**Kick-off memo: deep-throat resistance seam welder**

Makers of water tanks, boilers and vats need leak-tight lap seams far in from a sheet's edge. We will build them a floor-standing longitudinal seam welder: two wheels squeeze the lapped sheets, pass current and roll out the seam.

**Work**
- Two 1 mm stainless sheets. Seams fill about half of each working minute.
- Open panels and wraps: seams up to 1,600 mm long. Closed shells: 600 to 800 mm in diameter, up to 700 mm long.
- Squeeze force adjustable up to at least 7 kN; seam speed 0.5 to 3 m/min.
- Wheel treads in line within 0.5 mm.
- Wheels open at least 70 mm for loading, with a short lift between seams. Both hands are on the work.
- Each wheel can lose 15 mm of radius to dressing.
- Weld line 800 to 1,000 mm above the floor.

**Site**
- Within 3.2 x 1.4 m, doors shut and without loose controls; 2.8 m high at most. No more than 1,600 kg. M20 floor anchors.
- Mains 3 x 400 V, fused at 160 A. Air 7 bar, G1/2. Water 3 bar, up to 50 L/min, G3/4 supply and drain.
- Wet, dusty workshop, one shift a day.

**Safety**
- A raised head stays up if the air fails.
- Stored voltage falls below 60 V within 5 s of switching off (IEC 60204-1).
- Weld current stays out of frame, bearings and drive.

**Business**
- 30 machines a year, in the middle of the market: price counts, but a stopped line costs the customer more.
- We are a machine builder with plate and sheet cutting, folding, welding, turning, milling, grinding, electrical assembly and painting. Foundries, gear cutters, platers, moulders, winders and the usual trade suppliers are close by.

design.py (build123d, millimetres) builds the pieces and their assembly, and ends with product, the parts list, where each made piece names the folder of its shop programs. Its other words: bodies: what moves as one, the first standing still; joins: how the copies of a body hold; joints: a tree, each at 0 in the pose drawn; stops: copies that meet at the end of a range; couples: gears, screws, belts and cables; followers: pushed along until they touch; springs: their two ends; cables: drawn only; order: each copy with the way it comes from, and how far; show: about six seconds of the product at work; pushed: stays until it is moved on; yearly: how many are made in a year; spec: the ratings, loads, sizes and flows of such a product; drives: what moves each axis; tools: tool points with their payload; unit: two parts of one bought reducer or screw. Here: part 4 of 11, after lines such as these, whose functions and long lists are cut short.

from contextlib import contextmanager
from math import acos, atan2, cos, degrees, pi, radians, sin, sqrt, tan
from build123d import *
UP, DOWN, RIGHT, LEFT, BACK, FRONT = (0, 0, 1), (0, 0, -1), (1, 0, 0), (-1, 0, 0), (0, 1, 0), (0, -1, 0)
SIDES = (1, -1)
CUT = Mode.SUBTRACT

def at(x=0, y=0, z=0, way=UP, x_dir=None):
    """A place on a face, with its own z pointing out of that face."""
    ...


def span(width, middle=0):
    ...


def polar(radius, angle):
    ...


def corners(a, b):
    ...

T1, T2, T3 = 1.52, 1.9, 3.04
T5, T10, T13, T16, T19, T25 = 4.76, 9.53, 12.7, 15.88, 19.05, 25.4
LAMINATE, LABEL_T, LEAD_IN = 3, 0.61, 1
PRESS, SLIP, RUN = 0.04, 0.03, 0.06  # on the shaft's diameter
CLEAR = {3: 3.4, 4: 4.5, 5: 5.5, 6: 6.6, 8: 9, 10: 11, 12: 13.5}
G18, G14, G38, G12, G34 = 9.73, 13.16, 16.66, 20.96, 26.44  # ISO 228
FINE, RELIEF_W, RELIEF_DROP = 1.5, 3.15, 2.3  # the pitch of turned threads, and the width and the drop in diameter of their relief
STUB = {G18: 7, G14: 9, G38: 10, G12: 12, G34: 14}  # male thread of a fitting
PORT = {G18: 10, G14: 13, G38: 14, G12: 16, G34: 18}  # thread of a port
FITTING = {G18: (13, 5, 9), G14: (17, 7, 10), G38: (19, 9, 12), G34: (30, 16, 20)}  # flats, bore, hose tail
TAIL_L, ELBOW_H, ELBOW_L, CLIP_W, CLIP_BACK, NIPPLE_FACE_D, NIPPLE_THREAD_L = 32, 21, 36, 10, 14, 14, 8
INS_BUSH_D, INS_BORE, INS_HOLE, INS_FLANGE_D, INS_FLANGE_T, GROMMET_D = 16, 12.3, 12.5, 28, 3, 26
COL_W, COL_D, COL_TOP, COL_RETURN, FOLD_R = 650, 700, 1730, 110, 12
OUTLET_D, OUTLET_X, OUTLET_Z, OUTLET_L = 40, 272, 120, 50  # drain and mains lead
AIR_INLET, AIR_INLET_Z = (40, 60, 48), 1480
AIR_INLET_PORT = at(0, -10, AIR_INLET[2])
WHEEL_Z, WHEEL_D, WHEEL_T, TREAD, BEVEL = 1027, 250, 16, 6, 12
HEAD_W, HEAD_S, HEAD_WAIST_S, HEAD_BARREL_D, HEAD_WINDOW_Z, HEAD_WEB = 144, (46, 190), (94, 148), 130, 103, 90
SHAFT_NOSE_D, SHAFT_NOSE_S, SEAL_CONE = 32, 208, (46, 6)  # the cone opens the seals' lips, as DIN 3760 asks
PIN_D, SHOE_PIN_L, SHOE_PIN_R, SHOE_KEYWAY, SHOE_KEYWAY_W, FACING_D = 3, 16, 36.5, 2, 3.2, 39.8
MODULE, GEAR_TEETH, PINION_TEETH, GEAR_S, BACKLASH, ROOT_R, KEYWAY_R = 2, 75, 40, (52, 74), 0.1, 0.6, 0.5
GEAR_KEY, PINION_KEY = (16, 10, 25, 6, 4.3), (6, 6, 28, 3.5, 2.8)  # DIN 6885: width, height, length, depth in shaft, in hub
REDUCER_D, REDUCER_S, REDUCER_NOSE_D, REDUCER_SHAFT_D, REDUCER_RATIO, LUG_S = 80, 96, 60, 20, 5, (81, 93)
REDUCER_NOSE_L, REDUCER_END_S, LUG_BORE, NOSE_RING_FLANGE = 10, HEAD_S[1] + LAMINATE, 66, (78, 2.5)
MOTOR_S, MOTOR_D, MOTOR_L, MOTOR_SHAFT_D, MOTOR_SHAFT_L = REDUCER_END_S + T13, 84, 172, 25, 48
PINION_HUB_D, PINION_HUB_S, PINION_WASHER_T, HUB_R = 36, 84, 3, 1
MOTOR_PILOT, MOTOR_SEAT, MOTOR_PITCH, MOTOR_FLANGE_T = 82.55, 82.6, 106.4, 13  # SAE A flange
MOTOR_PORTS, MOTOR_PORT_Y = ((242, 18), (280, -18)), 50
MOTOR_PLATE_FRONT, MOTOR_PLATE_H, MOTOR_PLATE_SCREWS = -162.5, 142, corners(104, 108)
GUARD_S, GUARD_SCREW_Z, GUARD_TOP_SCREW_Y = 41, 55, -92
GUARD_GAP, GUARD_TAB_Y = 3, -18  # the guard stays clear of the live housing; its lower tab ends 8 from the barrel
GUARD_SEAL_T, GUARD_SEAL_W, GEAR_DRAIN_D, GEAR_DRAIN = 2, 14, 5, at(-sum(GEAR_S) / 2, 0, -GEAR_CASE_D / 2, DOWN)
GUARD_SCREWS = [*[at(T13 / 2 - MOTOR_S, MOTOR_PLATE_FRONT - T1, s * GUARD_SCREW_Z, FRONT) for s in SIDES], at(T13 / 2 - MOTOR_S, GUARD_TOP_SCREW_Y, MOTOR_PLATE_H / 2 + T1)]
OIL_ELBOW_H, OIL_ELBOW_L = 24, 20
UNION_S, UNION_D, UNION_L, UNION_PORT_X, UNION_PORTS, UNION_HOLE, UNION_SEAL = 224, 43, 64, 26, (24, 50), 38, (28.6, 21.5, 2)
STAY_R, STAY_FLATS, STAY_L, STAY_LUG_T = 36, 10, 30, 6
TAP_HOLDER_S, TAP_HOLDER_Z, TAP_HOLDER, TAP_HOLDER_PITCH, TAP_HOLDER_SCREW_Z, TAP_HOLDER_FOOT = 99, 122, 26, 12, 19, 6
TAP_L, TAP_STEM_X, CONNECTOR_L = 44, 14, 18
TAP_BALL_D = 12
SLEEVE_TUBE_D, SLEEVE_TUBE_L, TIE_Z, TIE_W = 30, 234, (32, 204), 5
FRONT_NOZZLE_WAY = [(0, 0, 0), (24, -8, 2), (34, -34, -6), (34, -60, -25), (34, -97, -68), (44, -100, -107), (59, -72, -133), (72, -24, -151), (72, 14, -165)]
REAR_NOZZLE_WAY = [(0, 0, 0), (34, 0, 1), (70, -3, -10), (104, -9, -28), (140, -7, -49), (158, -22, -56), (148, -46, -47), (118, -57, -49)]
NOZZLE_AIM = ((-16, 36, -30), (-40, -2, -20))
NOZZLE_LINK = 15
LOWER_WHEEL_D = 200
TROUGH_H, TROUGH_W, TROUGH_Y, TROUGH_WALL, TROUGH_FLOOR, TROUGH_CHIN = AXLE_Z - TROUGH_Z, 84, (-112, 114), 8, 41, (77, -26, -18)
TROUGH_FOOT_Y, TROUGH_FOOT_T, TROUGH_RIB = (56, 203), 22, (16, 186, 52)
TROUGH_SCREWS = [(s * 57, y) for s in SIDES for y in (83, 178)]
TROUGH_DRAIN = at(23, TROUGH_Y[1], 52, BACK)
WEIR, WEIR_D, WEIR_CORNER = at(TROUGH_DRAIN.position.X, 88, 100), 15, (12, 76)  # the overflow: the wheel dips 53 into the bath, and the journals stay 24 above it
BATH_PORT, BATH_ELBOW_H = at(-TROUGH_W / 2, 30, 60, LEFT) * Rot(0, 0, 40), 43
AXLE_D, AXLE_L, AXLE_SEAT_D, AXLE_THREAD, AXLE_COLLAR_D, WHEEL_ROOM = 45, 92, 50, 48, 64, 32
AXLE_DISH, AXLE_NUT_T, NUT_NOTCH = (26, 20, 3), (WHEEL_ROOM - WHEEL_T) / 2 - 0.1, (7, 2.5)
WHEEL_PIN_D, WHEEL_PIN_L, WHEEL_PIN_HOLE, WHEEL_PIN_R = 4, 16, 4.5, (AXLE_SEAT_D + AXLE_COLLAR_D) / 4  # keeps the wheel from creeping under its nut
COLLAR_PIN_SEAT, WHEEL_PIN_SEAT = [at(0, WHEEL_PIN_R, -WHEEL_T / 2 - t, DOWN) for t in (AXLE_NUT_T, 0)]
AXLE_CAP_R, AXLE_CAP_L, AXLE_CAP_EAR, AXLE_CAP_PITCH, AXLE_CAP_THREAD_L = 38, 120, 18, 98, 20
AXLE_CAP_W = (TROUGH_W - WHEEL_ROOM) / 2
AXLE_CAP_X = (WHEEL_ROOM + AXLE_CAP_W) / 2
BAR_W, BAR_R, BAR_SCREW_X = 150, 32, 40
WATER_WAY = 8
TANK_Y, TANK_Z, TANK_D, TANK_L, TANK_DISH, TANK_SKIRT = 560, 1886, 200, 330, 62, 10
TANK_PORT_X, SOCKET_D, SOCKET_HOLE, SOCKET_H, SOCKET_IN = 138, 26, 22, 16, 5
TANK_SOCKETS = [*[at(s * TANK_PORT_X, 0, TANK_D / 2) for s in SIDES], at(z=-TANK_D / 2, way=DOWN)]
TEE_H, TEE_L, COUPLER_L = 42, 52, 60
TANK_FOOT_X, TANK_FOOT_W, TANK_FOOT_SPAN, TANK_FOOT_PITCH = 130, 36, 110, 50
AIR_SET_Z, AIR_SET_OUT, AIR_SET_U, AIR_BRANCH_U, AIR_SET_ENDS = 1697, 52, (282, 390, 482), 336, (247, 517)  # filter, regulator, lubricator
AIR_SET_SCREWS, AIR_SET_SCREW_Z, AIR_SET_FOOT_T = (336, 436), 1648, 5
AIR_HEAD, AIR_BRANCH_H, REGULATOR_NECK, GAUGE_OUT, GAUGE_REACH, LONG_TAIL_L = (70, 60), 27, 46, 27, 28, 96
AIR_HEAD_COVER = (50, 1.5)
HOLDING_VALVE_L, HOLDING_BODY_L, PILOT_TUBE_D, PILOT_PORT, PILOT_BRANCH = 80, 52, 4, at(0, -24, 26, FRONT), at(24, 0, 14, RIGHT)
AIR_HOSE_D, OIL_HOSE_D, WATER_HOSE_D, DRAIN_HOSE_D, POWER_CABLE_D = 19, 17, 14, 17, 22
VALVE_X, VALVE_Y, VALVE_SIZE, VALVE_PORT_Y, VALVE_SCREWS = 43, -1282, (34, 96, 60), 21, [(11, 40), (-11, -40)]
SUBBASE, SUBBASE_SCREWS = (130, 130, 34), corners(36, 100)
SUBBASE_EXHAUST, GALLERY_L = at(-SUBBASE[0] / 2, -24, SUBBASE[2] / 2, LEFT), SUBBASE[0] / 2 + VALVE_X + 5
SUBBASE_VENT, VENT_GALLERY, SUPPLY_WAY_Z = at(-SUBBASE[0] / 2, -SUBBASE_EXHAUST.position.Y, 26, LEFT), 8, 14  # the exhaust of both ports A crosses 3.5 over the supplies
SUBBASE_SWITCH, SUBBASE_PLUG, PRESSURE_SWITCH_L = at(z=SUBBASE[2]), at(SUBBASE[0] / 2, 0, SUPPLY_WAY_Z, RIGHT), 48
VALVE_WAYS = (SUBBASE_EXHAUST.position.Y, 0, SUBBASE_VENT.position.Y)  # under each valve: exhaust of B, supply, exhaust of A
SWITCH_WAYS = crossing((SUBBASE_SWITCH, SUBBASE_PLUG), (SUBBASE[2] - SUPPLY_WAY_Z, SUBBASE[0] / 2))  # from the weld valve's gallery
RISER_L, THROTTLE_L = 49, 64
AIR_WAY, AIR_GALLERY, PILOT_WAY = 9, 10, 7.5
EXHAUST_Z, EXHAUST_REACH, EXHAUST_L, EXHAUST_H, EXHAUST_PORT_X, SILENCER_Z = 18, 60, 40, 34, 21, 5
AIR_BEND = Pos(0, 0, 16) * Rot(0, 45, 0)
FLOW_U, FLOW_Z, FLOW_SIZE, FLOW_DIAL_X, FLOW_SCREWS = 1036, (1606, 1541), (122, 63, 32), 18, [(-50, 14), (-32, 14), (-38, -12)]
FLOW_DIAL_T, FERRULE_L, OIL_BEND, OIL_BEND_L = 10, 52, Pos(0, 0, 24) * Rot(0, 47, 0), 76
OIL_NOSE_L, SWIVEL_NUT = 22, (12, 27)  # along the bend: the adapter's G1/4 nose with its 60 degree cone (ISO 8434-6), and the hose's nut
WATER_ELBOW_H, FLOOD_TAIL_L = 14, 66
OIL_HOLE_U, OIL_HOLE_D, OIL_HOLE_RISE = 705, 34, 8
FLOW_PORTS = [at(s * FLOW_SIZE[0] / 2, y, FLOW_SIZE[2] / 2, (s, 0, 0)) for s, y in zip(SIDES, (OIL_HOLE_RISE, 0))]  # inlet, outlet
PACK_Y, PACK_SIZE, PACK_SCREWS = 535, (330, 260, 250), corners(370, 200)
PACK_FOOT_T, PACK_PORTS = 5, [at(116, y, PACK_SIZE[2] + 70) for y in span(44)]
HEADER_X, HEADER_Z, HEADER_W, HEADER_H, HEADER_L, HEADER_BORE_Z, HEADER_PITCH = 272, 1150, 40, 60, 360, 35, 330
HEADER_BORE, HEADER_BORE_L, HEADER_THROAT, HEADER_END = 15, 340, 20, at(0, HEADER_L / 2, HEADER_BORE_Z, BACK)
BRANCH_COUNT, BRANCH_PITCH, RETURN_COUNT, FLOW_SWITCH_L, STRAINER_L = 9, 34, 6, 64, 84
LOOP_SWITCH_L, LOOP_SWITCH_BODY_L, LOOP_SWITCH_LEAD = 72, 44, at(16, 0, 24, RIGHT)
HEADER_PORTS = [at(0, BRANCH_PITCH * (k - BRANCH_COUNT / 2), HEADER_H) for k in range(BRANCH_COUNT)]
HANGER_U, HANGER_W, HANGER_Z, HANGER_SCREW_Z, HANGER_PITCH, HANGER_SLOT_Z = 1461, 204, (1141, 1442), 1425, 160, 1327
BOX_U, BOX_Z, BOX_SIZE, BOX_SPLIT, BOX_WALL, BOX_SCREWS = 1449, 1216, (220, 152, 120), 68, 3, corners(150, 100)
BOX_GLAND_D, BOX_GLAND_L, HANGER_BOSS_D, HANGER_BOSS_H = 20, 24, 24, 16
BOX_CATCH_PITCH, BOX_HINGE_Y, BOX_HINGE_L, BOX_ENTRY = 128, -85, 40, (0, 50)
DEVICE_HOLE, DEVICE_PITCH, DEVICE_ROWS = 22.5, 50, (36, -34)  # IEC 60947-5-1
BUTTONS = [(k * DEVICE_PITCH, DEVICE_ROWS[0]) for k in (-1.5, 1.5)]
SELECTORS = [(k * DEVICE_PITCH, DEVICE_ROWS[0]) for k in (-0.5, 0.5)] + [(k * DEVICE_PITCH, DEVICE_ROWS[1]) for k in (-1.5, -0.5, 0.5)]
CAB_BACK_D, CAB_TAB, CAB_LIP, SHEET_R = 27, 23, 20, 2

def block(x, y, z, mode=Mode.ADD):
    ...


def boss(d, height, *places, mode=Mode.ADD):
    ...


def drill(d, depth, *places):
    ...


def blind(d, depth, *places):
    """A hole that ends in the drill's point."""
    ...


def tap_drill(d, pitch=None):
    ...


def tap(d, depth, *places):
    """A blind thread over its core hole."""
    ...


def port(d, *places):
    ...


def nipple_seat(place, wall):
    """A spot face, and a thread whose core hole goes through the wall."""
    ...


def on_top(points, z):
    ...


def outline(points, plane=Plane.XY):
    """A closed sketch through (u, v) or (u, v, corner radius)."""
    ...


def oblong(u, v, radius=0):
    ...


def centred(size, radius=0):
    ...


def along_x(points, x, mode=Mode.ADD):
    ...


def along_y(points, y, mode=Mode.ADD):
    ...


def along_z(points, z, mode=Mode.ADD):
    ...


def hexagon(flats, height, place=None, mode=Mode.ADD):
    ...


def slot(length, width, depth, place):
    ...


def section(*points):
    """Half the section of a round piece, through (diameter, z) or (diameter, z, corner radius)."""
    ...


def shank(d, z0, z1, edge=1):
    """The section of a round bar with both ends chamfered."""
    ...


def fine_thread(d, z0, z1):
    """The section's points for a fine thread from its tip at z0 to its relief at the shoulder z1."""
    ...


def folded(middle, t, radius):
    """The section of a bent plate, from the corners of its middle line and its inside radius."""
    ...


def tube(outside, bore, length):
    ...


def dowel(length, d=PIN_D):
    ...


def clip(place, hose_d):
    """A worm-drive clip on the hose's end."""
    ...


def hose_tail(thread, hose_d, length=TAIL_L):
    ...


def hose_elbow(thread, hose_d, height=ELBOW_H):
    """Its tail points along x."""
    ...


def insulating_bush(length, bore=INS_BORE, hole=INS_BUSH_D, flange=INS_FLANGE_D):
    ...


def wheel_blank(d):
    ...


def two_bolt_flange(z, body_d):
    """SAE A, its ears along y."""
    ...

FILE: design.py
def make_oil_motor():
    ports = [at(-MOTOR_PORT_Y, -z, s - MOTOR_S, LEFT) for s, z in MOTOR_PORTS]
    with BuildPart() as part:
        two_bolt_flange((0, MOTOR_FLANGE_T), MOTOR_D)
        revolve(section((0, -6.4), (MOTOR_PILOT, -6.4), (MOTOR_PILOT, 1), (MOTOR_D - 2, 1), (MOTOR_D - 2, 98), (MOTOR_D, 100), (MOTOR_D, 110), (MOTOR_D - 3, 111), (MOTOR_D, 112),
                        (MOTOR_D, 146), (MOTOR_D - 3, 147), (MOTOR_D, 148), (MOTOR_D, MOTOR_L - 6, 5), (0, MOTOR_L - 6)), Axis.Z)
        along_x(oblong(span(68), (18, 94), 12), (-MOTOR_PORT_Y, 0))
        hexagon(22, MOTOR_D / 2 + 14, at(z=56, way=RIGHT))  # the relief cartridge
        for k in range(7):
            hexagon(13, 6, at(*polar(30, 360 * k / 7), MOTOR_L - 6))
        drill(MOTOR_SHAFT_D + 0.1, 46.4, at(z=-6.4, way=DOWN))
        drill(CLEAR[12], MOTOR_FLANGE_T, *[at(0, y, MOTOR_FLANGE_T) for y in span(MOTOR_PITCH)])
        drill(G14, PORT[G14], *ports)
    return part.part


def make_motor_shaft():
    with BuildPart() as part:
        revolve(shank(MOTOR_SHAFT_D, -MOTOR_SHAFT_L, 39.9), Axis.Z)
        block((0, MOTOR_SHAFT_D / 2 + 3), span(8), (3 - MOTOR_SHAFT_L, 31 - MOTOR_SHAFT_L))
    return part.part


def make_reducer():
    rear = REDUCER_END_S
    with BuildPart() as part:
        two_bolt_flange((rear - 18, rear), REDUCER_D)
        boss(REDUCER_D, rear - REDUCER_S, at(z=REDUCER_S))
        revolve(shank(REDUCER_NOSE_D - 0.04, REDUCER_S - REDUCER_NOSE_L, rear, LEAD_IN), Axis.Z)
        boss(MOTOR_PILOT, 4, at(z=rear))
        boss(25.1, rear, mode=CUT)
        drill(40.1, 54, at(z=rear + 4))
        drill(12, 18, *[at(0, y, rear) for y in span(MOTOR_PITCH)])
    return part.part


def make_reducer_input():
    rear, depth = REDUCER_END_S, MOTOR_SHAFT_L - T13 + 0.1
    with BuildPart() as part:
        boss(40, 49.9, at(z=rear - 49.9))
        drill(MOTOR_SHAFT_D, depth, at(z=rear))
        block((0, MOTOR_SHAFT_D / 2 + 3.3), span(8), (rear - depth, rear), CUT)
        drill(25.1, 10, at(z=rear - 49.9, way=DOWN))
    return part.part


def make_reducer_output():
    shoulder = PINION_HUB_S
    with BuildPart() as part:
        boss(25, REDUCER_END_S - 40 - shoulder, at(z=shoulder))
        boss(REDUCER_SHAFT_D, shoulder - GEAR_S[0] - 0.5, at(z=GEAR_S[0] + 0.5))
        slot(PINION_KEY[2], PINION_KEY[0], PINION_KEY[3], at(REDUCER_SHAFT_D / 2, 0, (GEAR_S[0] + shoulder) / 2, RIGHT, UP))
        drill(6, 18, at(z=GEAR_S[0], way=DOWN))
    return part.part

def make_drive_guard():
    """Two tabs close the housing's waist."""
    front, z, end = MOTOR_PLATE_FRONT - T1 / 2, (MOTOR_PLATE_H + T1) / 2, -GUARD_S - T1 / 2
    edge, fold = -HEAD_W / 2 - GUARD_GAP, -GUARD_S - T1 - SHEET_R
    waist = (GUARD_GAP - HEAD_WAIST_S[1], -GUARD_GAP - HEAD_WAIST_S[0])
    with BuildPart() as part:
        along_x(folded([(edge, z), (front, z), (front, -z), (edge, -z)], T1, SHEET_R), (-MOTOR_S, fold))
        along_z(folded([(fold - 10, front), (end, front), (end, edge)], T1, SHEET_R), span(MOTOR_PLATE_H - 2 * SHEET_R))
        for height, tip in ((z, -HEAD_WEB / 2 - GUARD_GAP), (-z, GUARD_TAB_Y)):
            along_z(oblong(waist, (edge - 10, tip), 3), span(T1, height))
        drill(CLEAR[5], T1, *GUARD_SCREWS)
    return part.part


def make_guard_seal():
    """Lies on the guard and against the housing, and keeps flood water off the gears."""
    (front, rear), (near, far), face = HEAD_S, HEAD_WAIST_S, -HEAD_W / 2
    with BuildPart() as part:
        along_z([(-rear, face - GUARD_SEAL_W), (-front, face - GUARD_SEAL_W), (-front, face), (-near, face), (-near, -HEAD_WEB / 2), (-far, -HEAD_WEB / 2), (-far, face), (-rear, face)], (0, GUARD_SEAL_T))
    return part.part


def make_water_union():
    """Two-way: in through the siphon tube, out round it. It rides on its rotor, and a stay in its lug keeps it from turning."""
    with BuildPart() as part:
        along_z(oblong(span(22), (0, STAY_R + 11), 10), (0, STAY_LUG_T))
        revolve(shank(UNION_D, 0, UNION_L, 2), Axis.Z)
        boss(8, UNION_S - WHEEL_T / 2 + 2, at(z=WHEEL_T / 2 - UNION_S))
        block((10, UNION_PORT_X), span(20), (12, UNION_L - 3))
        revolve(section((8, 0), (24.1, 0), (24.1, 3), (30.1, 3), (30.1, 14), (18, 14), (18, 32), (8, 32)), Axis.Z, mode=CUT)
        drill(STAY_FLATS + 2, STAY_LUG_T, at(0, STAY_R, STAY_LUG_T))
        boss(6, UNION_S + UNION_PORTS[1] + 4, at(z=-UNION_S), mode=CUT)
        drill(G18, PORT[G18], *[at(UNION_PORT_X, 0, z, RIGHT) for z in UNION_PORTS])
        drill(5, 19, at(UNION_PORT_X, 0, UNION_PORTS[0], RIGHT))
        drill(5, 26, at(UNION_PORT_X, 0, UNION_PORTS[1], RIGHT))
    return part.part


def make_union_rotor():
    """About the end of the wheel shaft; its hexagon stands clear of the motor plate."""
    body = UNION_S - SHAFT_NOSE_S
    with BuildPart() as part:
        boss(G12, STUB[G12] + body, at(z=-STUB[G12]))
        hexagon(27, 10, at(z=UNION_SEAL[2]))
        boss(24, body, at(z=5))
        boss(30, 10.9, at(z=body + 3.05))
        boss(14, 80, at(z=-STUB[G12]), mode=CUT)
    return part.part


def make_union_seal():
    return tube(*UNION_SEAL)


def make_union_stay():
    with BuildPart() as part:
        boss(6, 10, at(way=DOWN))
        hexagon(STAY_FLATS, STAY_L)
    return part.part


def make_motor_elbow():
    with BuildPart() as part:
        boss(G14, STUB[G14], at(z=-STUB[G14]))
        boss(27, 3)
        hexagon(19, 10)
        boss(16, 16)
        along_x(oblong(span(20), span(20, OIL_ELBOW_H), 5), (-10, 12))
        hexagon(19, 8, at(12, 0, OIL_ELBOW_H, RIGHT))
        boss(G14, 8 + STUB[G14], at(12, 0, OIL_ELBOW_H, RIGHT))
        boss(7, OIL_ELBOW_H + STUB[G14] + 4, at(z=-STUB[G14]), mode=CUT)
        boss(6.5, 40, at(z=OIL_ELBOW_H, way=RIGHT), mode=CUT)
    return part.part


def make_hose_sleeve():
    """A hose end in its insulating sleeve, drawn in by two ties."""
    d = SLEEVE_TUBE_D
    waists = [p for z in TIE_Z for p in ((d, z - 9), (d - 6, z - 3), (d - 6, z + 3), (d, z + 9))]
    with BuildPart() as part:
        revolve(section((7, 0), (d, 0, 3), *waists, (d, SLEEVE_TUBE_L, 2), (7, SLEEVE_TUBE_L)), Axis.Z)
        drill(G14, PORT[G14], at(way=DOWN))
    return part.part


def make_sleeve_tie():
    return tube(SLEEVE_TUBE_D - 3, SLEEVE_TUBE_D - 6, TIE_W)


def make_tap_holder():
    """Its bore lies along x; the foot stands toward +y."""
    with BuildPart() as part:
        along_x([(-13, 0), (25, 0), (25, TAP_HOLDER_FOOT), (13, TAP_HOLDER_FOOT), (13, TAP_HOLDER, 4), (-13, TAP_HOLDER, 4)], span(TAP_HOLDER))
        drill(G14, TAP_HOLDER, at(TAP_HOLDER / 2, 0, TAP_HOLDER / 2, RIGHT))
        drill(CLEAR[5], TAP_HOLDER_FOOT, *[at(x, TAP_HOLDER_SCREW_Z, TAP_HOLDER_FOOT) for x in span(TAP_HOLDER_PITCH)])
    return part.part


def ball_valve(thread, flats):
    """Male below, female above; the stem stands along x."""
    with BuildPart() as part:
        boss(thread, STUB[thread], at(z=-STUB[thread]))
        hexagon(flats, 10)
        boss(flats - 1, TAP_L)
        hexagon(flats, 12, at(z=TAP_L - 12))
        boss(12, TAP_STEM_X, at(z=TAP_L / 2, way=RIGHT))
        drill(6.04, TAP_STEM_X, at(TAP_STEM_X, 0, TAP_L / 2, RIGHT))
        drill(9.1, 2.2, at(TAP_STEM_X - 4.9, 0, TAP_L / 2, RIGHT))
        with Locations(at(z=TAP_L / 2)):
            Sphere(TAP_BALL_D / 2 + 0.02, mode=CUT)
        drill(FITTING[thread][1], TAP_L + STUB[thread], at(z=TAP_L))
        drill(thread, PORT[thread], at(z=TAP_L))
    return part.part


def valve_lever(length):
    """Lever, stem and ball: the ball's bore lies along the lever."""
    with BuildPart() as part:
        with Locations(at(z=-TAP_STEM_X, way=RIGHT)):
            Sphere(TAP_BALL_D / 2)
        boss(6, TAP_STEM_X + 3, at(z=-TAP_STEM_X))
        boss(9, 2, at(z=-7))
        drill(FITTING[G14][1], TAP_BALL_D, at(TAP_BALL_D / 2, 0, -TAP_STEM_X, RIGHT))
        along_y(folded([(-6, 3), (8, 3), (14, 6), (length, 6)], 3, 1), span(9))
    return part.part


def make_water_tap():
    return ball_valve(G14, 19)


def make_water_tap_lever():
    return valve_lever(20)


def make_nozzle_connector():
    with BuildPart() as part:
        boss(G14, STUB[G14], at(z=-STUB[G14]))
        hexagon(17, 8)
        revolve(section((0, 0), (16, 0), (16, CONNECTOR_L, 3), (0, CONNECTOR_L)), Axis.Z)
        drill(6, CONNECTOR_L + STUB[G14], at(z=CONNECTOR_L))
    return part.part


def link_hose(points, aim):
    """Ball-and-socket links, as they are set."""
    start, *middle, end = [Vector(p) for p in points]
    way = Edge.make_spline([start + Vector(RIGHT) * 9, *middle, end - Vector(aim).normalized() * 9])
    count = round(way.length / NOZZLE_LINK)
    knots = [start, *[way.position_at(k / count) for k in range(count + 1)], end]
    links = [(Plane(a, z_dir=b - a), (b - a).length) for a, b in zip(knots, knots[1:])]
    with BuildPart() as part:
        for plane, length in links:
            with Locations(plane):
                Cone(5.5, 7, length, align=(Align.CENTER, Align.CENTER, Align.MIN))
        with Locations(*[plane for plane, _ in links[1:]]):
            Sphere(8.2)
        for plane, length in links:
            boss(6, length, plane, mode=CUT)
        with Locations(*[plane for plane, _ in links[1:]]):
            Sphere(4, mode=CUT)
    return part.part


def make_front_link_hose():
    return link_hose(FRONT_NOZZLE_WAY, NOZZLE_AIM[0])


def make_rear_link_hose():
    return link_hose(REAR_NOZZLE_WAY, NOZZLE_AIM[1])


def make_flare_nozzle():
    with BuildPart() as part:
        revolve(section((0, 0), (17, 0, 3), (17, 12, 4), (0, 12)), Axis.Z)
        for sizes, mode in ((((13, 12), (34, 5)), Mode.ADD), (((5, 5), (30, 1.6)), CUT)):
            loft([outline(centred(size, 0.3 * size[1]), Plane.XY.offset(z)) for size, z in zip(sizes, (9, 36))], mode=mode)
        boss(8, 10, mode=CUT)
    return part.part


# ---------------------------------------------------------------- lower head
def trough_views():
    """Its body and its rib, from the side."""
    (front, rear), (chin_z, chin_y, toe_y), (_, rib_y, rib_z), heel = TROUGH_Y, TROUGH_CHIN, TROUGH_RIB, TROUGH_FOOT_Y[1]
    body = [(front, TROUGH_H), (front, chin_z), (chin_y, TROUGH_FOOT_T - 2, 12), (toe_y, 0), (rear, 0), (rear, TROUGH_H)]
    return body, [(0, 0), (heel, 0), (heel, TROUGH_FOOT_T), (rib_y, TROUGH_FOOT_T, 10), (rib_y, rib_z), (rear, TROUGH_H - 4, 10), (rear, TROUGH_H), (0, TROUGH_H)]


def trough_room(top):
    """The cored hollow: it narrows to the wheel's room between the two bearings, and leaves the overflow standing in a rear corner."""
    (front, rear), chin_z = TROUGH_Y, TROUGH_CHIN[0]
    with BuildPart() as room:
        along_x([(front + TROUGH_WALL, top), (front + TROUGH_WALL, chin_z + 5, 8), (-42, TROUGH_FLOOR, 8), (rear - TROUGH_WALL, TROUGH_FLOOR - 4, 5), (rear - TROUGH_WALL, top)], span(TROUGH_W - 2 * TROUGH_WALL))
        for s in SIDES:
            along_x(oblong(span(AXLE_CAP_L), (chin_z, 2 * top), 8), span(AXLE_CAP_W, s * AXLE_CAP_X), CUT)
        fillet([edge for k in (0, -1) for edge in room.faces().sort_by(Axis.X)[k].edges() if edge.center().Z < top - 1], 3)
        along_z(oblong((WEIR_CORNER[0], TROUGH_W), (WEIR_CORNER[1], 2 * rear), 8), (0, WEIR.position.Z), CUT)
        fillet(room.edges(Select.NEW), 2.5)
    return room.part


def make_lower_trough():
    """Carries the axle, takes the current to the lower bar and holds the bath that cools wheel and bearings; its outside is machined all over."""
    (body, rib), (toe, heel) = trough_views(), TROUGH_FOOT_Y
    foot = [(TROUGH_W / 2, toe - 30, 0), (TROUGH_W / 2, toe, 20), (BAR_W / 2, toe, 3), (BAR_W / 2, heel, 3)]
    with BuildPart() as part:
        along_x(body, span(TROUGH_W))
        along_x([(toe, 0), (heel, 0), (heel, TROUGH_FOOT_T), (TROUGH_Y[1], TROUGH_FOOT_T, 10), (TROUGH_Y[1], TROUGH_FLOOR), (toe, TROUGH_FLOOR)], span(TROUGH_W))
        along_z(foot + [(-u, v, r) for u, v, r in foot[::-1]], (0, TROUGH_FOOT_T))
        along_x(rib, span(TROUGH_RIB[0]))
        add(trough_room(TROUGH_H), mode=CUT)
        drill(AXLE_D, TROUGH_W, at(TROUGH_W / 2, 0, TROUGH_H, RIGHT))
        tap(8, AXLE_CAP_THREAD_L, *on_top(corners(2 * AXLE_CAP_X, AXLE_CAP_PITCH), TROUGH_H))
        drill(INS_BUSH_D, TROUGH_FOOT_T, *on_top(TROUGH_SCREWS, TROUGH_FOOT_T))
        blind(tap_drill(G38), TROUGH_Y[1] - WEIR.position.Y, TROUGH_DRAIN)
        drill(G38, PORT[G38], TROUGH_DRAIN)
        blind(WEIR_D, WEIR.position.Z - TROUGH_DRAIN.position.Z, WEIR)
        drill(G18, PORT[G18], BATH_PORT)
    return part.part


def make_bath_elbow():
    return hose_elbow(G18, WATER_HOSE_D, BATH_ELBOW_H)


def make_trough_bush():
    return insulating_bush(TROUGH_FOOT_T + T19 - 0.55)


def make_axle_cap():
    with BuildPart() as part:
        boss(2 * AXLE_CAP_R, AXLE_CAP_W, at(-AXLE_CAP_W / 2, way=RIGHT))
        split(bisect_by=Plane.XY)
        block(span(AXLE_CAP_W), span(AXLE_CAP_L), (0, AXLE_CAP_EAR))
        fillet([edge for edge in part.edges().filter_by(Axis.X) if abs(edge.center().Z - AXLE_CAP_EAR) < 0.01 and abs(edge.center().Y) < AXLE_CAP_R], 7)  # room for the cutter
        drill(AXLE_D, AXLE_CAP_W, at(AXLE_CAP_W / 2, way=RIGHT))
        drill(CLEAR[8], AXLE_CAP_EAR, *[at(0, y, AXLE_CAP_EAR) for y in span(AXLE_CAP_PITCH)])
        nipple_seat(at(z=AXLE_CAP_R - 1), AXLE_CAP_R)
    return part.part


def make_grease_nipple():
    with BuildPart() as part:
        revolve(section((0, -5), (6, -5), (6, 6), (4.5, 9), (6.5, 11), (6.5, 13), (4, 15), (0, 15)), Axis.Z)
        hexagon(10, 5)
    return part.part


def make_lower_axle():
    end, room, face, journal, (mouth, floor, deep) = AXLE_L / 2, WHEEL_T / 2 + AXLE_NUT_T, WHEEL_T / 2, AXLE_D - RUN, AXLE_DISH
    stub_end = [(0, end - deep), (floor, end - deep), (mouth, end), (journal - 2, end), (journal, end - 1), (journal, room)]
    with BuildPart() as part:
        revolve(section(*stub_end, *fine_thread(AXLE_THREAD, room, face - RELIEF_W), (AXLE_SEAT_D - SLIP, face - RELIEF_W), (AXLE_SEAT_D - SLIP, -face), (AXLE_COLLAR_D, -face), (AXLE_COLLAR_D, -room),
                        *[(d, -z) for d, z in stub_end[::-1]]), Axis.Z)
        drill(WHEEL_PIN_D, AXLE_NUT_T, COLLAR_PIN_SEAT)
    return part.part


def make_lower_wheel():
    with BuildPart() as part:
        revolve(wheel_blank(LOWER_WHEEL_D), Axis.Z)
        drill(AXLE_SEAT_D, WHEEL_T, at(z=WHEEL_T / 2))
        drill(WHEEL_PIN_HOLE, WHEEL_T, WHEEL_PIN_SEAT)
    return part.part


def make_wheel_pin():
    return tube(WHEEL_PIN_D + PRESS, 0.6 * WHEEL_PIN_D, WHEEL_PIN_L)  # slit, and 4.5 across before it is driven in


def make_axle_nut():
    with BuildPart() as part:
        add(tube(AXLE_COLLAR_D, AXLE_THREAD, AXLE_NUT_T))
        with PolarLocations(AXLE_COLLAR_D / 2, 4):
            Box(2 * NUT_NOTCH[1], NUT_NOTCH[0], WHEEL_ROOM, mode=CUT)
    return part.part


# ---------------------------------------------------------------- air
def make_receiver_shell():
    with BuildPart() as part:
        boss(TANK_D, TANK_L, at(-TANK_L / 2, way=RIGHT))
        drill(TANK_D - 2 * T3, TANK_L, at(TANK_L / 2, way=RIGHT))
        drill(SOCKET_HOLE, 10, *TANK_SOCKETS)
    return part.part


def make_receiver_head():
    with BuildPart() as part:
        with BuildSketch(Plane.XZ):
            with Locations((0, TANK_SKIRT)):
                Ellipse(TANK_D / 2, TANK_DISH)
                Ellipse(TANK_D / 2 - T3, TANK_DISH - T3, mode=CUT)
                Rectangle(TANK_D, TANK_D, align=Align.MIN, mode=Mode.INTERSECT)
            with Locations((TANK_D / 2 - T3, 0)):
                Rectangle(T3, TANK_SKIRT, align=Align.MIN)
        revolve(axis=Axis.Z)
    return part.part


def make_receiver_socket():
    with BuildPart() as part:
        boss(SOCKET_HOLE - 1, SOCKET_IN)
        boss(SOCKET_D, SOCKET_H, at(z=SOCKET_IN))
        boss(G38, SOCKET_IN + SOCKET_H, mode=CUT)
    return part.part


def make_receiver_foot():
    leg = (TANK_FOOT_SPAN - T5) / 2
    top = TANK_Z - COL_TOP - sqrt((TANK_D / 2) ** 2 - (leg - T5 / 2) ** 2)
    with BuildPart() as part:
        along_x(folded([(-leg, top), (-leg, T5 / 2), (leg, T5 / 2), (leg, top)], T5, 5), span(TANK_FOOT_W))
        drill(CLEAR[10], T5, *[at(0, y, T5) for y in span(TANK_FOOT_PITCH)])
    return part.part


def make_air_inlet():
    width, height, depth = AIR_INLET
    top = at(0, height / 2, depth / 2, BACK)
    with BuildPart() as part:
        block(span(width), span(height), (0, depth))
        blind(12, height / 2 - AIR_INLET_PORT.position.Y, top)
        port(G38, top)
        blind(14, depth / 2 + 8, AIR_INLET_PORT)
        port(G12, AIR_INLET_PORT)
    return part.part


def make_inlet_tee():
    with BuildPart() as part:
        boss(G38, TEE_H + STUB[G38], at(z=-STUB[G38]))
        hexagon(19, 8, at(z=5))
        boss(23, 6, at(z=19))
        boss(21, TEE_L, at(-TEE_L / 2, 0, TEE_H, RIGHT))
        boss(25, 6, *[at(s * (TEE_L / 2 - 6), 0, TEE_H, (s, 0, 0)) for s in SIDES])
        drill(G14, TEE_L, at(TEE_L / 2, 0, TEE_H, RIGHT))
        drill(9, TEE_H + STUB[G38], at(z=TEE_H))
    return part.part


def make_air_tap():
    return ball_valve(G14, 19)


def make_air_tap_lever():
    return valve_lever(36)


def make_air_coupler():
    tail = FITTING[G38][2]
    with BuildPart() as part:
        revolve(section((7, -STUB[G14]), (G14, -STUB[G14]), (G14, 8), (24, 8, 2), (24, 30, 2), (18, 30), (18, 40), (tail, 40), (tail, COUPLER_L), (7, COUPLER_L)), Axis.Z)
        hexagon(17, 6)
        clip(at(z=COUPLER_L - CLIP_BACK), 16)
        boss(7, COUPLER_L, mode=CUT)
    return part.part


def make_safety_valve():
    with BuildPart() as part:
        revolve(section((0, -STUB[G14]), (G14, -STUB[G14]), (G14, 28), (16, 28), (16, 35), (10, 37), (3, 37), (3, 48), (0, 48)), Axis.Z)
        hexagon(17, 12, at(z=3))
    return part.part


def make_drain_cock():
    with BuildPart() as part:
        boss(G38, STUB[G38], at(z=-STUB[G38]))
        hexagon(19, 7)
        boss(9, 18)
        block(span(28), span(3), (12, 20))
    return part.part


def make_air_tail():
    return hose_tail(G38, AIR_HOSE_D)


def make_long_air_tail():
    with BuildPart() as part:
        add(hose_tail(G38, AIR_HOSE_D, LONG_TAIL_L))
        hexagon(24, 56, at(z=10))
        boss(FITTING[G38][1], LONG_TAIL_L, mode=CUT)
    return part.part


def make_holding_valve():
    """Lets air out of the lifting room only while its pilot has pressure, or its button is pressed."""
    with BuildPart() as part:
        add(hose_tail(G38, AIR_HOSE_D, HOLDING_VALVE_L))
        hexagon(27, HOLDING_BODY_L)
        boss(PILOT_TUBE_D + 5, -PILOT_PORT.position.Y, PILOT_PORT * at(way=DOWN))
        boss(FITTING[G38][1], HOLDING_VALVE_L, mode=CUT)
        drill(2.5, 12, PILOT_PORT)
        boss(8, 8, at(13, 0, HOLDING_BODY_L / 2, RIGHT))
    return part.part


def make_air_elbow():
    return hose_elbow(G38, AIR_HOSE_D)


def make_air_bend():
    flats, bore, tail = FITTING[G38]
    knee = AIR_BEND.position.Z
    with BuildPart() as part:
        boss(G38, STUB[G38] + knee, at(z=-STUB[G38]))
        hexagon(flats, 6)
        with Locations(AIR_BEND):
            Sphere(flats / 2)
        boss(tail, TAIL_L, AIR_BEND)
        clip(AIR_BEND * Pos(0, 0, TAIL_L - CLIP_BACK), AIR_HOSE_D)
        drill(bore, STUB[G38] + knee, at(z=knee))
        boss(bore, TAIL_L, AIR_BEND, mode=CUT)
        with Locations(AIR_BEND):
            Sphere(bore / 2 + 1, mode=CUT)
    return part.part


def make_air_set():
    """Filter, branch, regulator and lubricator on two brackets, about the regulator."""
    filter_x, _, oiler_x, branch_x, inlet_x, outlet_x = [AIR_SET_U[1] - u for u in (*AIR_SET_U, AIR_BRANCH_U, *AIR_SET_ENDS)]
    z, screw_y = AIR_SET_OUT, AIR_SET_SCREW_Z - AIR_SET_Z
    with BuildPart() as part:
        for x in (filter_x, 0, oiler_x):
            along_y(oblong(span(AIR_HEAD[0], x), span(AIR_HEAD[0], z), 9), span(AIR_HEAD[1]))
        block((oiler_x, filter_x), span(2 * AIR_BRANCH_H), span(50, z))
        for x in (filter_x, oiler_x):
            bowl = outline([(x, -30), (x + 31, -30), (x + 31, -135, 9), (x, -135)], Plane.XY.offset(z))
            revolve(bowl, Axis((x, 0, z), BACK))
            block(span(14, x), (-62, -30), (z + 28, z + 36))
            block(span(AIR_HEAD_COVER[0], x), span(AIR_HEAD[1]), (z, z + AIR_HEAD[0] / 2 + AIR_HEAD_COVER[1]))
            for turn in (-45, 45):
                slot(66, 6, 2, Pos(x, -82, z) * Rot(0, turn, 0) * at(z=31, x_dir=BACK))
        boss(24, 18, at(filter_x, -135, z, FRONT))
        boss(15, 30, at(filter_x, -135, z, FRONT))
        boss(18, 20, at(oiler_x, 30, z, BACK))
        boss(48, REGULATOR_NECK, at(0, 0, z, FRONT))
        drill(20.1, 20, at(0, -REGULATOR_NECK, z, FRONT))
        for u in AIR_SET_SCREWS:
            block(span(18, AIR_SET_U[1] - u), span(50), (0, z))
            block(span(18, AIR_SET_U[1] - u), (screw_y - 10, 0), (0, AIR_SET_FOOT_T))
            drill(CLEAR[6], AIR_SET_FOOT_T, at(AIR_SET_U[1] - u, screw_y, AIR_SET_FOOT_T))
        drill(10, inlet_x - outlet_x, at(inlet_x, 0, z, RIGHT))
        drill(9, AIR_BRANCH_H, at(branch_x, AIR_BRANCH_H, z, BACK))
        drill(G38, PORT[G38], at(inlet_x, 0, z, RIGHT), at(outlet_x, 0, z, LEFT), at(branch_x, AIR_BRANCH_H, z, BACK))
        drill(G14, PORT[G14], at(z=z + AIR_HEAD[0] / 2))
    return part.part


def make_regulator_knob():
    with BuildPart() as part:
        revolve(section((0, -19.9), (20, -19.9), (20, 0.1), (44, 0.1), (44, 59, 4), (0, 59)), Axis.Z)
        drill(5, 42, *[at(*polar(23, 30 * k), 59) for k in range(12)])
    return part.part


def make_gauge_elbow():
    with BuildPart() as part:
        boss(G14, STUB[G14] + GAUGE_OUT, at(z=-STUB[G14]))
        along_x(oblong(span(18), span(18, GAUGE_OUT), 4), (-GAUGE_REACH, 9))
        drill(G14, PORT[G14], at(-GAUGE_REACH, 0, GAUGE_OUT, LEFT))
    return part.part


def make_gauge():
    with BuildPart() as part:
        revolve(section((0, -STUB[G14]), (G14, -STUB[G14]), (G14, 14), (50, 14, 4), (50, 44), (47, 44), (47, 42), (45, 42), (45, 39), (0, 39)), Axis.Z)
        block(span(14), span(14), (0, 14))
    return part.part


def make_gauge_dial():
    with BuildPart() as part:
        boss(45, 1.5, at(z=39))
        with Locations(at(z=40.5)), PolarLocations(18.5, 11, -45, 270, endpoint=True):
            Box(4, 0.7, 0.6, mode=CUT)
        along_z([(8, -4), (7, -6), (-15, 10)], (40.5, 41.5))
        boss(4, 1.3, at(z=40.5))
    return part.part


def make_gauge_window():
    with BuildPart() as part:
        boss(47, 1.5, at(z=42))
    return part.part


def make_valve_base():
    width, length, height = SUBBASE
    with BuildPart() as part:
        block(span(width), span(length), (0, height))
        drill(CLEAR[6], height, *on_top(SUBBASE_SCREWS, height))
        blind(AIR_GALLERY, GALLERY_L, SUBBASE_EXHAUST)
        port(G14, SUBBASE_EXHAUST)
        blind(VENT_GALLERY, GALLERY_L, SUBBASE_VENT)
        port(G18, SUBBASE_VENT)
        for mouth, depth in SWITCH_WAYS:
            blind(PILOT_WAY, depth, mouth)
            port(G18, mouth)
        for s in SIDES:
            inlet = at(s * VALVE_X, length / 2, SUPPLY_WAY_Z, BACK)
            blind(AIR_WAY, length / 2 + 6, inlet)
            port(G38, inlet)
            for y, z in zip(VALVE_WAYS, (SUBBASE_EXHAUST.position.Z, SUPPLY_WAY_Z + 1, SUBBASE_VENT.position.Z)):
                blind(AIR_WAY, height - z, at(s * VALVE_X, y, height))
            tap(4, 12, *[at(s * VALVE_X + x, y, height) for x, y in VALVE_SCREWS])
    return part.part


def make_taper_plug():
    with BuildPart() as part:
        boss(G18, STUB[G18], at(way=DOWN))
        hexagon(5, 4, at(z=-4), CUT)
    return part.part


def make_air_valve():
    width, length, height = VALVE_SIZE
    with BuildPart() as part:
        along_y(oblong(span(width), (0, height), 2), span(length))
        drill(G38, PORT[G38], *[at(0, s * VALVE_PORT_Y, height) for s in SIDES])
        drill(AIR_WAY, 12, *[at(0, y, 0, DOWN) for y in VALVE_WAYS])
        drill(CLEAR[4], height, *on_top(VALVE_SCREWS, height))
        drill(4.5, width, *[at(width / 2, y, 16, RIGHT) for y in span(28)])
    return part.part


def make_air_valve_cap():
    width, length, height = VALVE_SIZE
    with BuildPart() as part:
        along_y(oblong(span(width), (2, height), 3), (-length / 2 - 18, -length / 2))
        drill(6, 3, *[at(s * 10, -length / 2 - 18, height / 2 + 1 - s * 21, FRONT) for s in SIDES])
    return part.part


def make_air_valve_coil():
    width, length, height = VALVE_SIZE
    with BuildPart() as part:
        along_y(oblong(span(width), (2, height - 2), 3), (length / 2, length / 2 + 22))
        along_y(oblong(span(24), (12, 52), 3), (length / 2, length / 2 + 54))
        along_y(oblong(span(26), (52, 74), 3), (length / 2 + 23, length / 2 + 62))
        boss(14, 10, at(0, length / 2 + 62, 63, BACK), at(0, length / 2 + 54, 30, BACK))
    return part.part


def make_port_plug():
    with BuildPart() as part:
        boss(G38, STUB[G38], at(z=-STUB[G38]))
        boss(22, 3)
        hexagon(8, 6, at(z=-3), CUT)
    return part.part


def make_port_riser():
    """On the weld valve's weld outlet; its push-in branch feeds the holding valve's pilot."""
    with BuildPart() as part:
        boss(G38, RISER_L + 2 * STUB[G38], at(z=-STUB[G38]))
        hexagon(24, 22, at(z=3))
        hexagon(19, 8, at(z=33))
        boss(PILOT_TUBE_D + 5, PILOT_BRANCH.position.X, PILOT_BRANCH * at(way=DOWN))
        drill(2.5, PILOT_BRANCH.position.X, PILOT_BRANCH)
        drill(9, RISER_L + 2 * STUB[G38], at(z=RISER_L + STUB[G38]))
    return part.part


def make_speed_controller():
    with BuildPart() as part:
        along_z(centred((28, 34), 2), (0, THROTTLE_L))
        block(span(28), (-17, -13), (16, THROTTLE_L - 16), CUT)
        hexagon(16, 6, at(0, -13, 38, FRONT))
        boss(14, 16, at(0, 17, 20, BACK))
        hexagon(19, 5, at(0, 21, 20, BACK))
        boss(22, 12, at(0, 33, 20, BACK))
        drill(9, THROTTLE_L, at(z=THROTTLE_L))
        drill(G38, PORT[G38], at(z=THROTTLE_L), at(way=DOWN))
    return part.part


def make_exhaust_elbow():
    with BuildPart() as part:
        boss(G38, STUB[G38] + 10, at(z=-STUB[G38]))
        along_y([(-11, 7), (18, 7), (18, 30), (-11, 30, 9)], span(22))
        boss(G38, EXHAUST_REACH + STUB[G38], at(z=EXHAUST_Z, way=RIGHT))
        hexagon(22, 26, at(28, 0, EXHAUST_Z, RIGHT))
        drill(9, EXHAUST_Z + 5 + STUB[G38], at(z=EXHAUST_Z + 5))
        boss(8.5, EXHAUST_REACH + STUB[G38], at(z=EXHAUST_Z, way=RIGHT), mode=CUT)
    return part.part


def make_quick_exhaust():
    with BuildPart() as part:
        along_x(centred((32, EXHAUST_H), 2), (0, EXHAUST_L))
        drill(G38, 11, at(way=LEFT), at(EXHAUST_PORT_X, 0, -EXHAUST_H / 2, DOWN))
        drill(9, EXHAUST_L / 2 + 7, at(way=LEFT))
        drill(8.5, EXHAUST_H / 2, at(EXHAUST_PORT_X, 0, -EXHAUST_H / 2, DOWN))
        drill(G14, 10, at(EXHAUST_L, 0, SILENCER_Z, RIGHT))
    return part.part


def make_silencer():
    with BuildPart() as part:
        revolve(section((0, -STUB[G14]), (G14, -STUB[G14]), (G14, 16), (7, 16), (7, 24), (16, 24), (16, 33, 1.5), (0, 33)), Axis.Z)
        hexagon(19, 7)
    return part.part


def make_small_silencer():
    with BuildPart() as part:
        revolve(section((0, -STUB[G18]), (G18, -STUB[G18]), (G18, 0), (12, 0), (12, 4), (8, 20, 1.5), (0, 20)), Axis.Z)
        hexagon(13, 4)
        drill(6, 22, at(z=-STUB[G18], way=DOWN))
    return part.part


def make_pressure_switch():
    with BuildPart() as part:
        revolve(section((0, -STUB[G18]), (G18, -STUB[G18]), (G18, 10), (23, 10), (23, 36, 3), (9, 40), (9, PRESSURE_SWITCH_L), (0, PRESSURE_SWITCH_L)), Axis.Z)
        hexagon(24, 10)
    return part.part


# ---------------------------------------------------------------- oil and water
def make_flow_control():
    length, height, depth = FLOW_SIZE
    with BuildPart() as part:
        along_z(centred((length, height), 1.5), (0, depth))
        along_z(oblong(span(60, FLOW_DIAL_X), span(60), 4), (depth, depth + FLOW_DIAL_T))
        drill(13, 5, *[at(FLOW_DIAL_X + x, y, depth + FLOW_DIAL_T) for x, y in corners(49, 49)])
        boss(8.5, 5, *[at(FLOW_DIAL_X + x, y, depth + 5) for x, y in corners(49, 49)])
        with Locations(at(FLOW_DIAL_X, 0, depth + FLOW_DIAL_T)), PolarLocations(21, 11, -60, 300, endpoint=True):
            Box(4, 0.8, 0.6, mode=CUT)
        drill(10.1, 15, at(FLOW_DIAL_X, 0, depth + FLOW_DIAL_T))
        drill(CLEAR[6], depth, *on_top(FLOW_SCREWS, depth))
        drill(11.5, 7, *on_top(FLOW_SCREWS, depth))
        boss(18, 8, at(0, OIL_HOLE_RISE / 2, depth / 2 - 4), mode=CUT)
        drill(6, length / 2, *FLOW_PORTS)
        drill(G14, PORT[G14], *FLOW_PORTS)
    return part.part


def make_flow_knob():
    with BuildPart() as part:
        revolve(section((0, -14.9), (10, -14.9), (10, 0.1), (35, 0.1), (35, 7), (30, 9), (28, 22, 2), (0, 22)), Axis.Z)
        drill(8, 12, *[at(*polar(16.5, 60 * k), 22) for k in range(6)])
    return part.part


def make_oil_hose_end():
    with BuildPart() as part:
        boss(G14, STUB[G14] + 16, at(z=-STUB[G14]))
        hexagon(19, 14)
        revolve(shank(20, 16, FERRULE_L), Axis.Z)
        drill(6, FERRULE_L + STUB[G14], at(z=FERRULE_L))
    return part.part

def make_oil_hose_bend():
    """An adapter with an adjustable stud: it is aimed, then locked by its nut."""
    with BuildPart() as part:
        boss(G14, STUB[G14] + OIL_BEND.position.Z, at(z=-STUB[G14]))
        hexagon(19, 6)
        with Locations(OIL_BEND):
            Sphere(9.5)
        boss(G14, OIL_NOSE_L, OIL_BEND)
        drill(6, STUB[G14] + OIL_BEND.position.Z, at(z=OIL_BEND.position.Z))
        boss(6, OIL_NOSE_L, OIL_BEND, mode=CUT)
        with Locations(OIL_BEND):
            Sphere(4, mode=CUT)
    return part.part


def make_swivel_hose_end():
    """Its nut turns on the crimped insert, so the hose stands still while it is tightened."""
    low, high = SWIVEL_NUT
    with BuildPart() as part:
        hexagon(19, high - low, at(z=low))
        boss(14, 40 - low, at(z=low))
        hexagon(17, 6, at(z=30))
        boss(20, OIL_BEND_L - 40, at(z=40))
        boss(G14, OIL_NOSE_L, mode=CUT)
        boss(6, OIL_BEND_L, mode=CUT)
    return part.part


def make_power_pack():
    """Tank, motor with its pump in the oil, relief and reversing valve."""
    length, width, height = PACK_SIZE
    with BuildPart() as part:
        along_z(centred((length + 70, width - 20), 6), (0, PACK_FOOT_T))
        along_z(centred((length - 10, width - 10), 15), (0, height))
        along_z(centred((length, width), 10), (height, height + 6))
        boss(160, 40, at(-70, 0, height))
        boss(138, 250, at(-70, 0, height))
        block(span(80, -70), (60, 115), (height + 90, height + 170))
        block((50, 130), span(90), (height, height + 70))
        block((55, 101), span(76), (height + 70, height + 120))
        boss(44, 200, at(78, -100, height + 95, BACK))
        boss(46, 40, at(110, 90, height))
        block(span(24), (0, width / 2 + 5), (height - 130, height - 30))
        drill(G14, PORT[G14], *PACK_PORTS)
        drill(CLEAR[10], PACK_FOOT_T, *on_top(PACK_SCREWS, PACK_FOOT_T))
    return part.part


def make_water_header():
    with BuildPart() as part:
        block(span(HEADER_W), span(HEADER_L), (0, HEADER_H))
        blind(HEADER_BORE, HEADER_BORE_L, HEADER_END)
        drill(G38, PORT[G38], HEADER_END)
        port(G34, at(way=DOWN))
        blind(HEADER_THROAT, HEADER_BORE_Z + HEADER_BORE / 4, at(way=DOWN))
        port(G18, *HEADER_PORTS)
        drill(WATER_WAY, HEADER_H - HEADER_BORE_Z, *HEADER_PORTS)
        tap(8, 16, *[at(0, y, 0, DOWN) for y in span(HEADER_PITCH)])
    return part.part


def make_water_tail():
    return hose_tail(G18, WATER_HOSE_D)


def make_water_elbow():
    return hose_elbow(G18, WATER_HOSE_D, WATER_ELBOW_H)


def make_flood_tail():
    return hose_tail(G14, WATER_HOSE_D, FLOOD_TAIL_L)


def make_drain_tail():
    return hose_tail(G38, DRAIN_HOSE_D)


def make_drain_outlet():
    with BuildPart() as part:
        revolve(shank(OUTLET_D - 0.2, 0, OUTLET_L, 0.5), Axis.Z)
        boss(tap_drill(G38), OUTLET_L, mode=CUT)
        drill(G38, PORT[G38], at(way=DOWN))
        port(G34, at(z=OUTLET_L))
    return part.part


def make_mains_tail():
    return hose_tail(G34, 27, 45)


def make_flow_switch():
    with BuildPart() as part:
        boss(G34, STUB[G34] + 14, at(z=-STUB[G34]))
        hexagon(32, FLOW_SWITCH_L - 14, at(z=14))
        block(span(30), (12, 52), (18, FLOW_SWITCH_L - 6))
        drill(16, FLOW_SWITCH_L + STUB[G34], at(z=FLOW_SWITCH_L))
        drill(G34, PORT[G34], at(z=FLOW_SWITCH_L))
    return part.part


def make_loop_switch():
    """A magnet piston in the stream closes a reed contact."""
    with BuildPart() as part:
        add(hose_tail(G18, WATER_HOSE_D, LOOP_SWITCH_L))
        hexagon(19, LOOP_SWITCH_BODY_L)
        block((0, LOOP_SWITCH_LEAD.position.X), span(10), span(30, LOOP_SWITCH_LEAD.position.Z))
        boss(FITTING[G18][1], LOOP_SWITCH_L, mode=CUT)
    return part.part


def make_strainer():
    """Y pattern; the screen's leg hangs toward -y."""
    leg = at(z=30, way=(0, -1, 1))
    with BuildPart() as part:
        boss(G34, STUB[G34], at(z=-STUB[G34]))
        boss(30, STRAINER_L)
        hexagon(32, 20, at(z=STRAINER_L - 20))
        boss(27, 52, leg)
        hexagon(22, 60, leg)
        drill(18, STRAINER_L + STUB[G34], at(z=STRAINER_L))
        drill(G34, PORT[G34], at(z=STRAINER_L))
    return part.part


# ---------------------------------------------------------------- operator box and pedal
def make_box_hanger():
    with BuildPart() as part:
        along_z(oblong(span(HANGER_W), [z - BOX_Z for z in HANGER_Z], 4), (0, T10))
        drill(CLEAR[12], T10, *[at(x, HANGER_SCREW_Z - BOX_Z, T10) for x in span(HANGER_PITCH)])
        slot(52, 10, T10, at(0, HANGER_SLOT_Z - BOX_Z, T10))
        drill(5, T10, *[at(HANGER_U - BOX_U + x, y, T10) for x, y in BOX_SCREWS])
        drill(BOX_GLAND_D, T10, at(HANGER_U - BOX_U + BOX_ENTRY[0], BOX_ENTRY[1], T10))
    return part.part


def make_hanger_boss():
    return tube(HANGER_BOSS_D, 12, HANGER_BOSS_H)


def make_operator_box():
    width, height, _ = BOX_SIZE
    with BuildPart() as part:
        along_z(centred((width, height), 7), (0, BOX_SPLIT))
        along_z(centred((width + 8, height + 8), 10), (BOX_SPLIT - 7, BOX_SPLIT))
        along_z(centred((width - 2 * BOX_WALL, height - 2 * BOX_WALL), 4), (BOX_WALL, BOX_SPLIT), CUT)
        for x in span(BOX_CATCH_PITCH):
            along_x([(height / 2, BOX_SPLIT - 22), (height / 2 + 9, BOX_SPLIT - 18), (height / 2 + 9, BOX_SPLIT), (height / 2, BOX_SPLIT)], span(46, x))
            along_x([(-height / 2, BOX_SPLIT - 14), (BOX_HINGE_Y - 4, BOX_SPLIT - 8), (BOX_HINGE_Y - 4, BOX_SPLIT), (-height / 2, BOX_SPLIT)], span(BOX_HINGE_L, x))
            boss(7, BOX_HINGE_L, at(x - BOX_HINGE_L / 2, BOX_HINGE_Y, BOX_SPLIT, RIGHT))
            block(span(20.4, x), (BOX_HINGE_Y - 5, -height / 2 - 4), (0, BOX_SPLIT + 5), CUT)
            boss(PIN_D, BOX_HINGE_L, at(x - BOX_HINGE_L / 2, BOX_HINGE_Y, BOX_SPLIT, RIGHT), mode=CUT)
        drill(CLEAR[5], BOX_WALL, *on_top(BOX_SCREWS, BOX_WALL))
        drill(16, BOX_WALL, at(*BOX_ENTRY, BOX_WALL))
    return part.part


def make_operator_lid():
    width, height, depth = BOX_SIZE
    with BuildPart() as part:
        along_z(centred((width, height), 7), (BOX_SPLIT, depth))
        fillet(part.edges().group_by(Axis.Z)[-1], 4)
        along_z(centred((width + 8, height + 8), 10), (BOX_SPLIT, BOX_SPLIT + 8))
        along_z(centred((width - 2 * BOX_WALL, height - 2 * BOX_WALL), 4), (BOX_SPLIT, depth - BOX_WALL), CUT)
        for x in span(BOX_CATCH_PITCH):
            block(span(46, x), (height / 2, height / 2 + 9), (BOX_SPLIT, BOX_SPLIT + 13))
            block(span(20, x), (BOX_HINGE_Y, -height / 2), (BOX_SPLIT, BOX_SPLIT + 3))
            boss(7, 20, at(x - 10, BOX_HINGE_Y, BOX_SPLIT, RIGHT))
            boss(PIN_D + 0.2, 20, at(x - 10, BOX_HINGE_Y, BOX_SPLIT, RIGHT), mode=CUT)
        drill(DEVICE_HOLE, BOX_WALL, *on_top(BUTTONS + SELECTORS, depth))
    return part.part


def make_lid_pin():
    return dowel(BOX_HINGE_L)
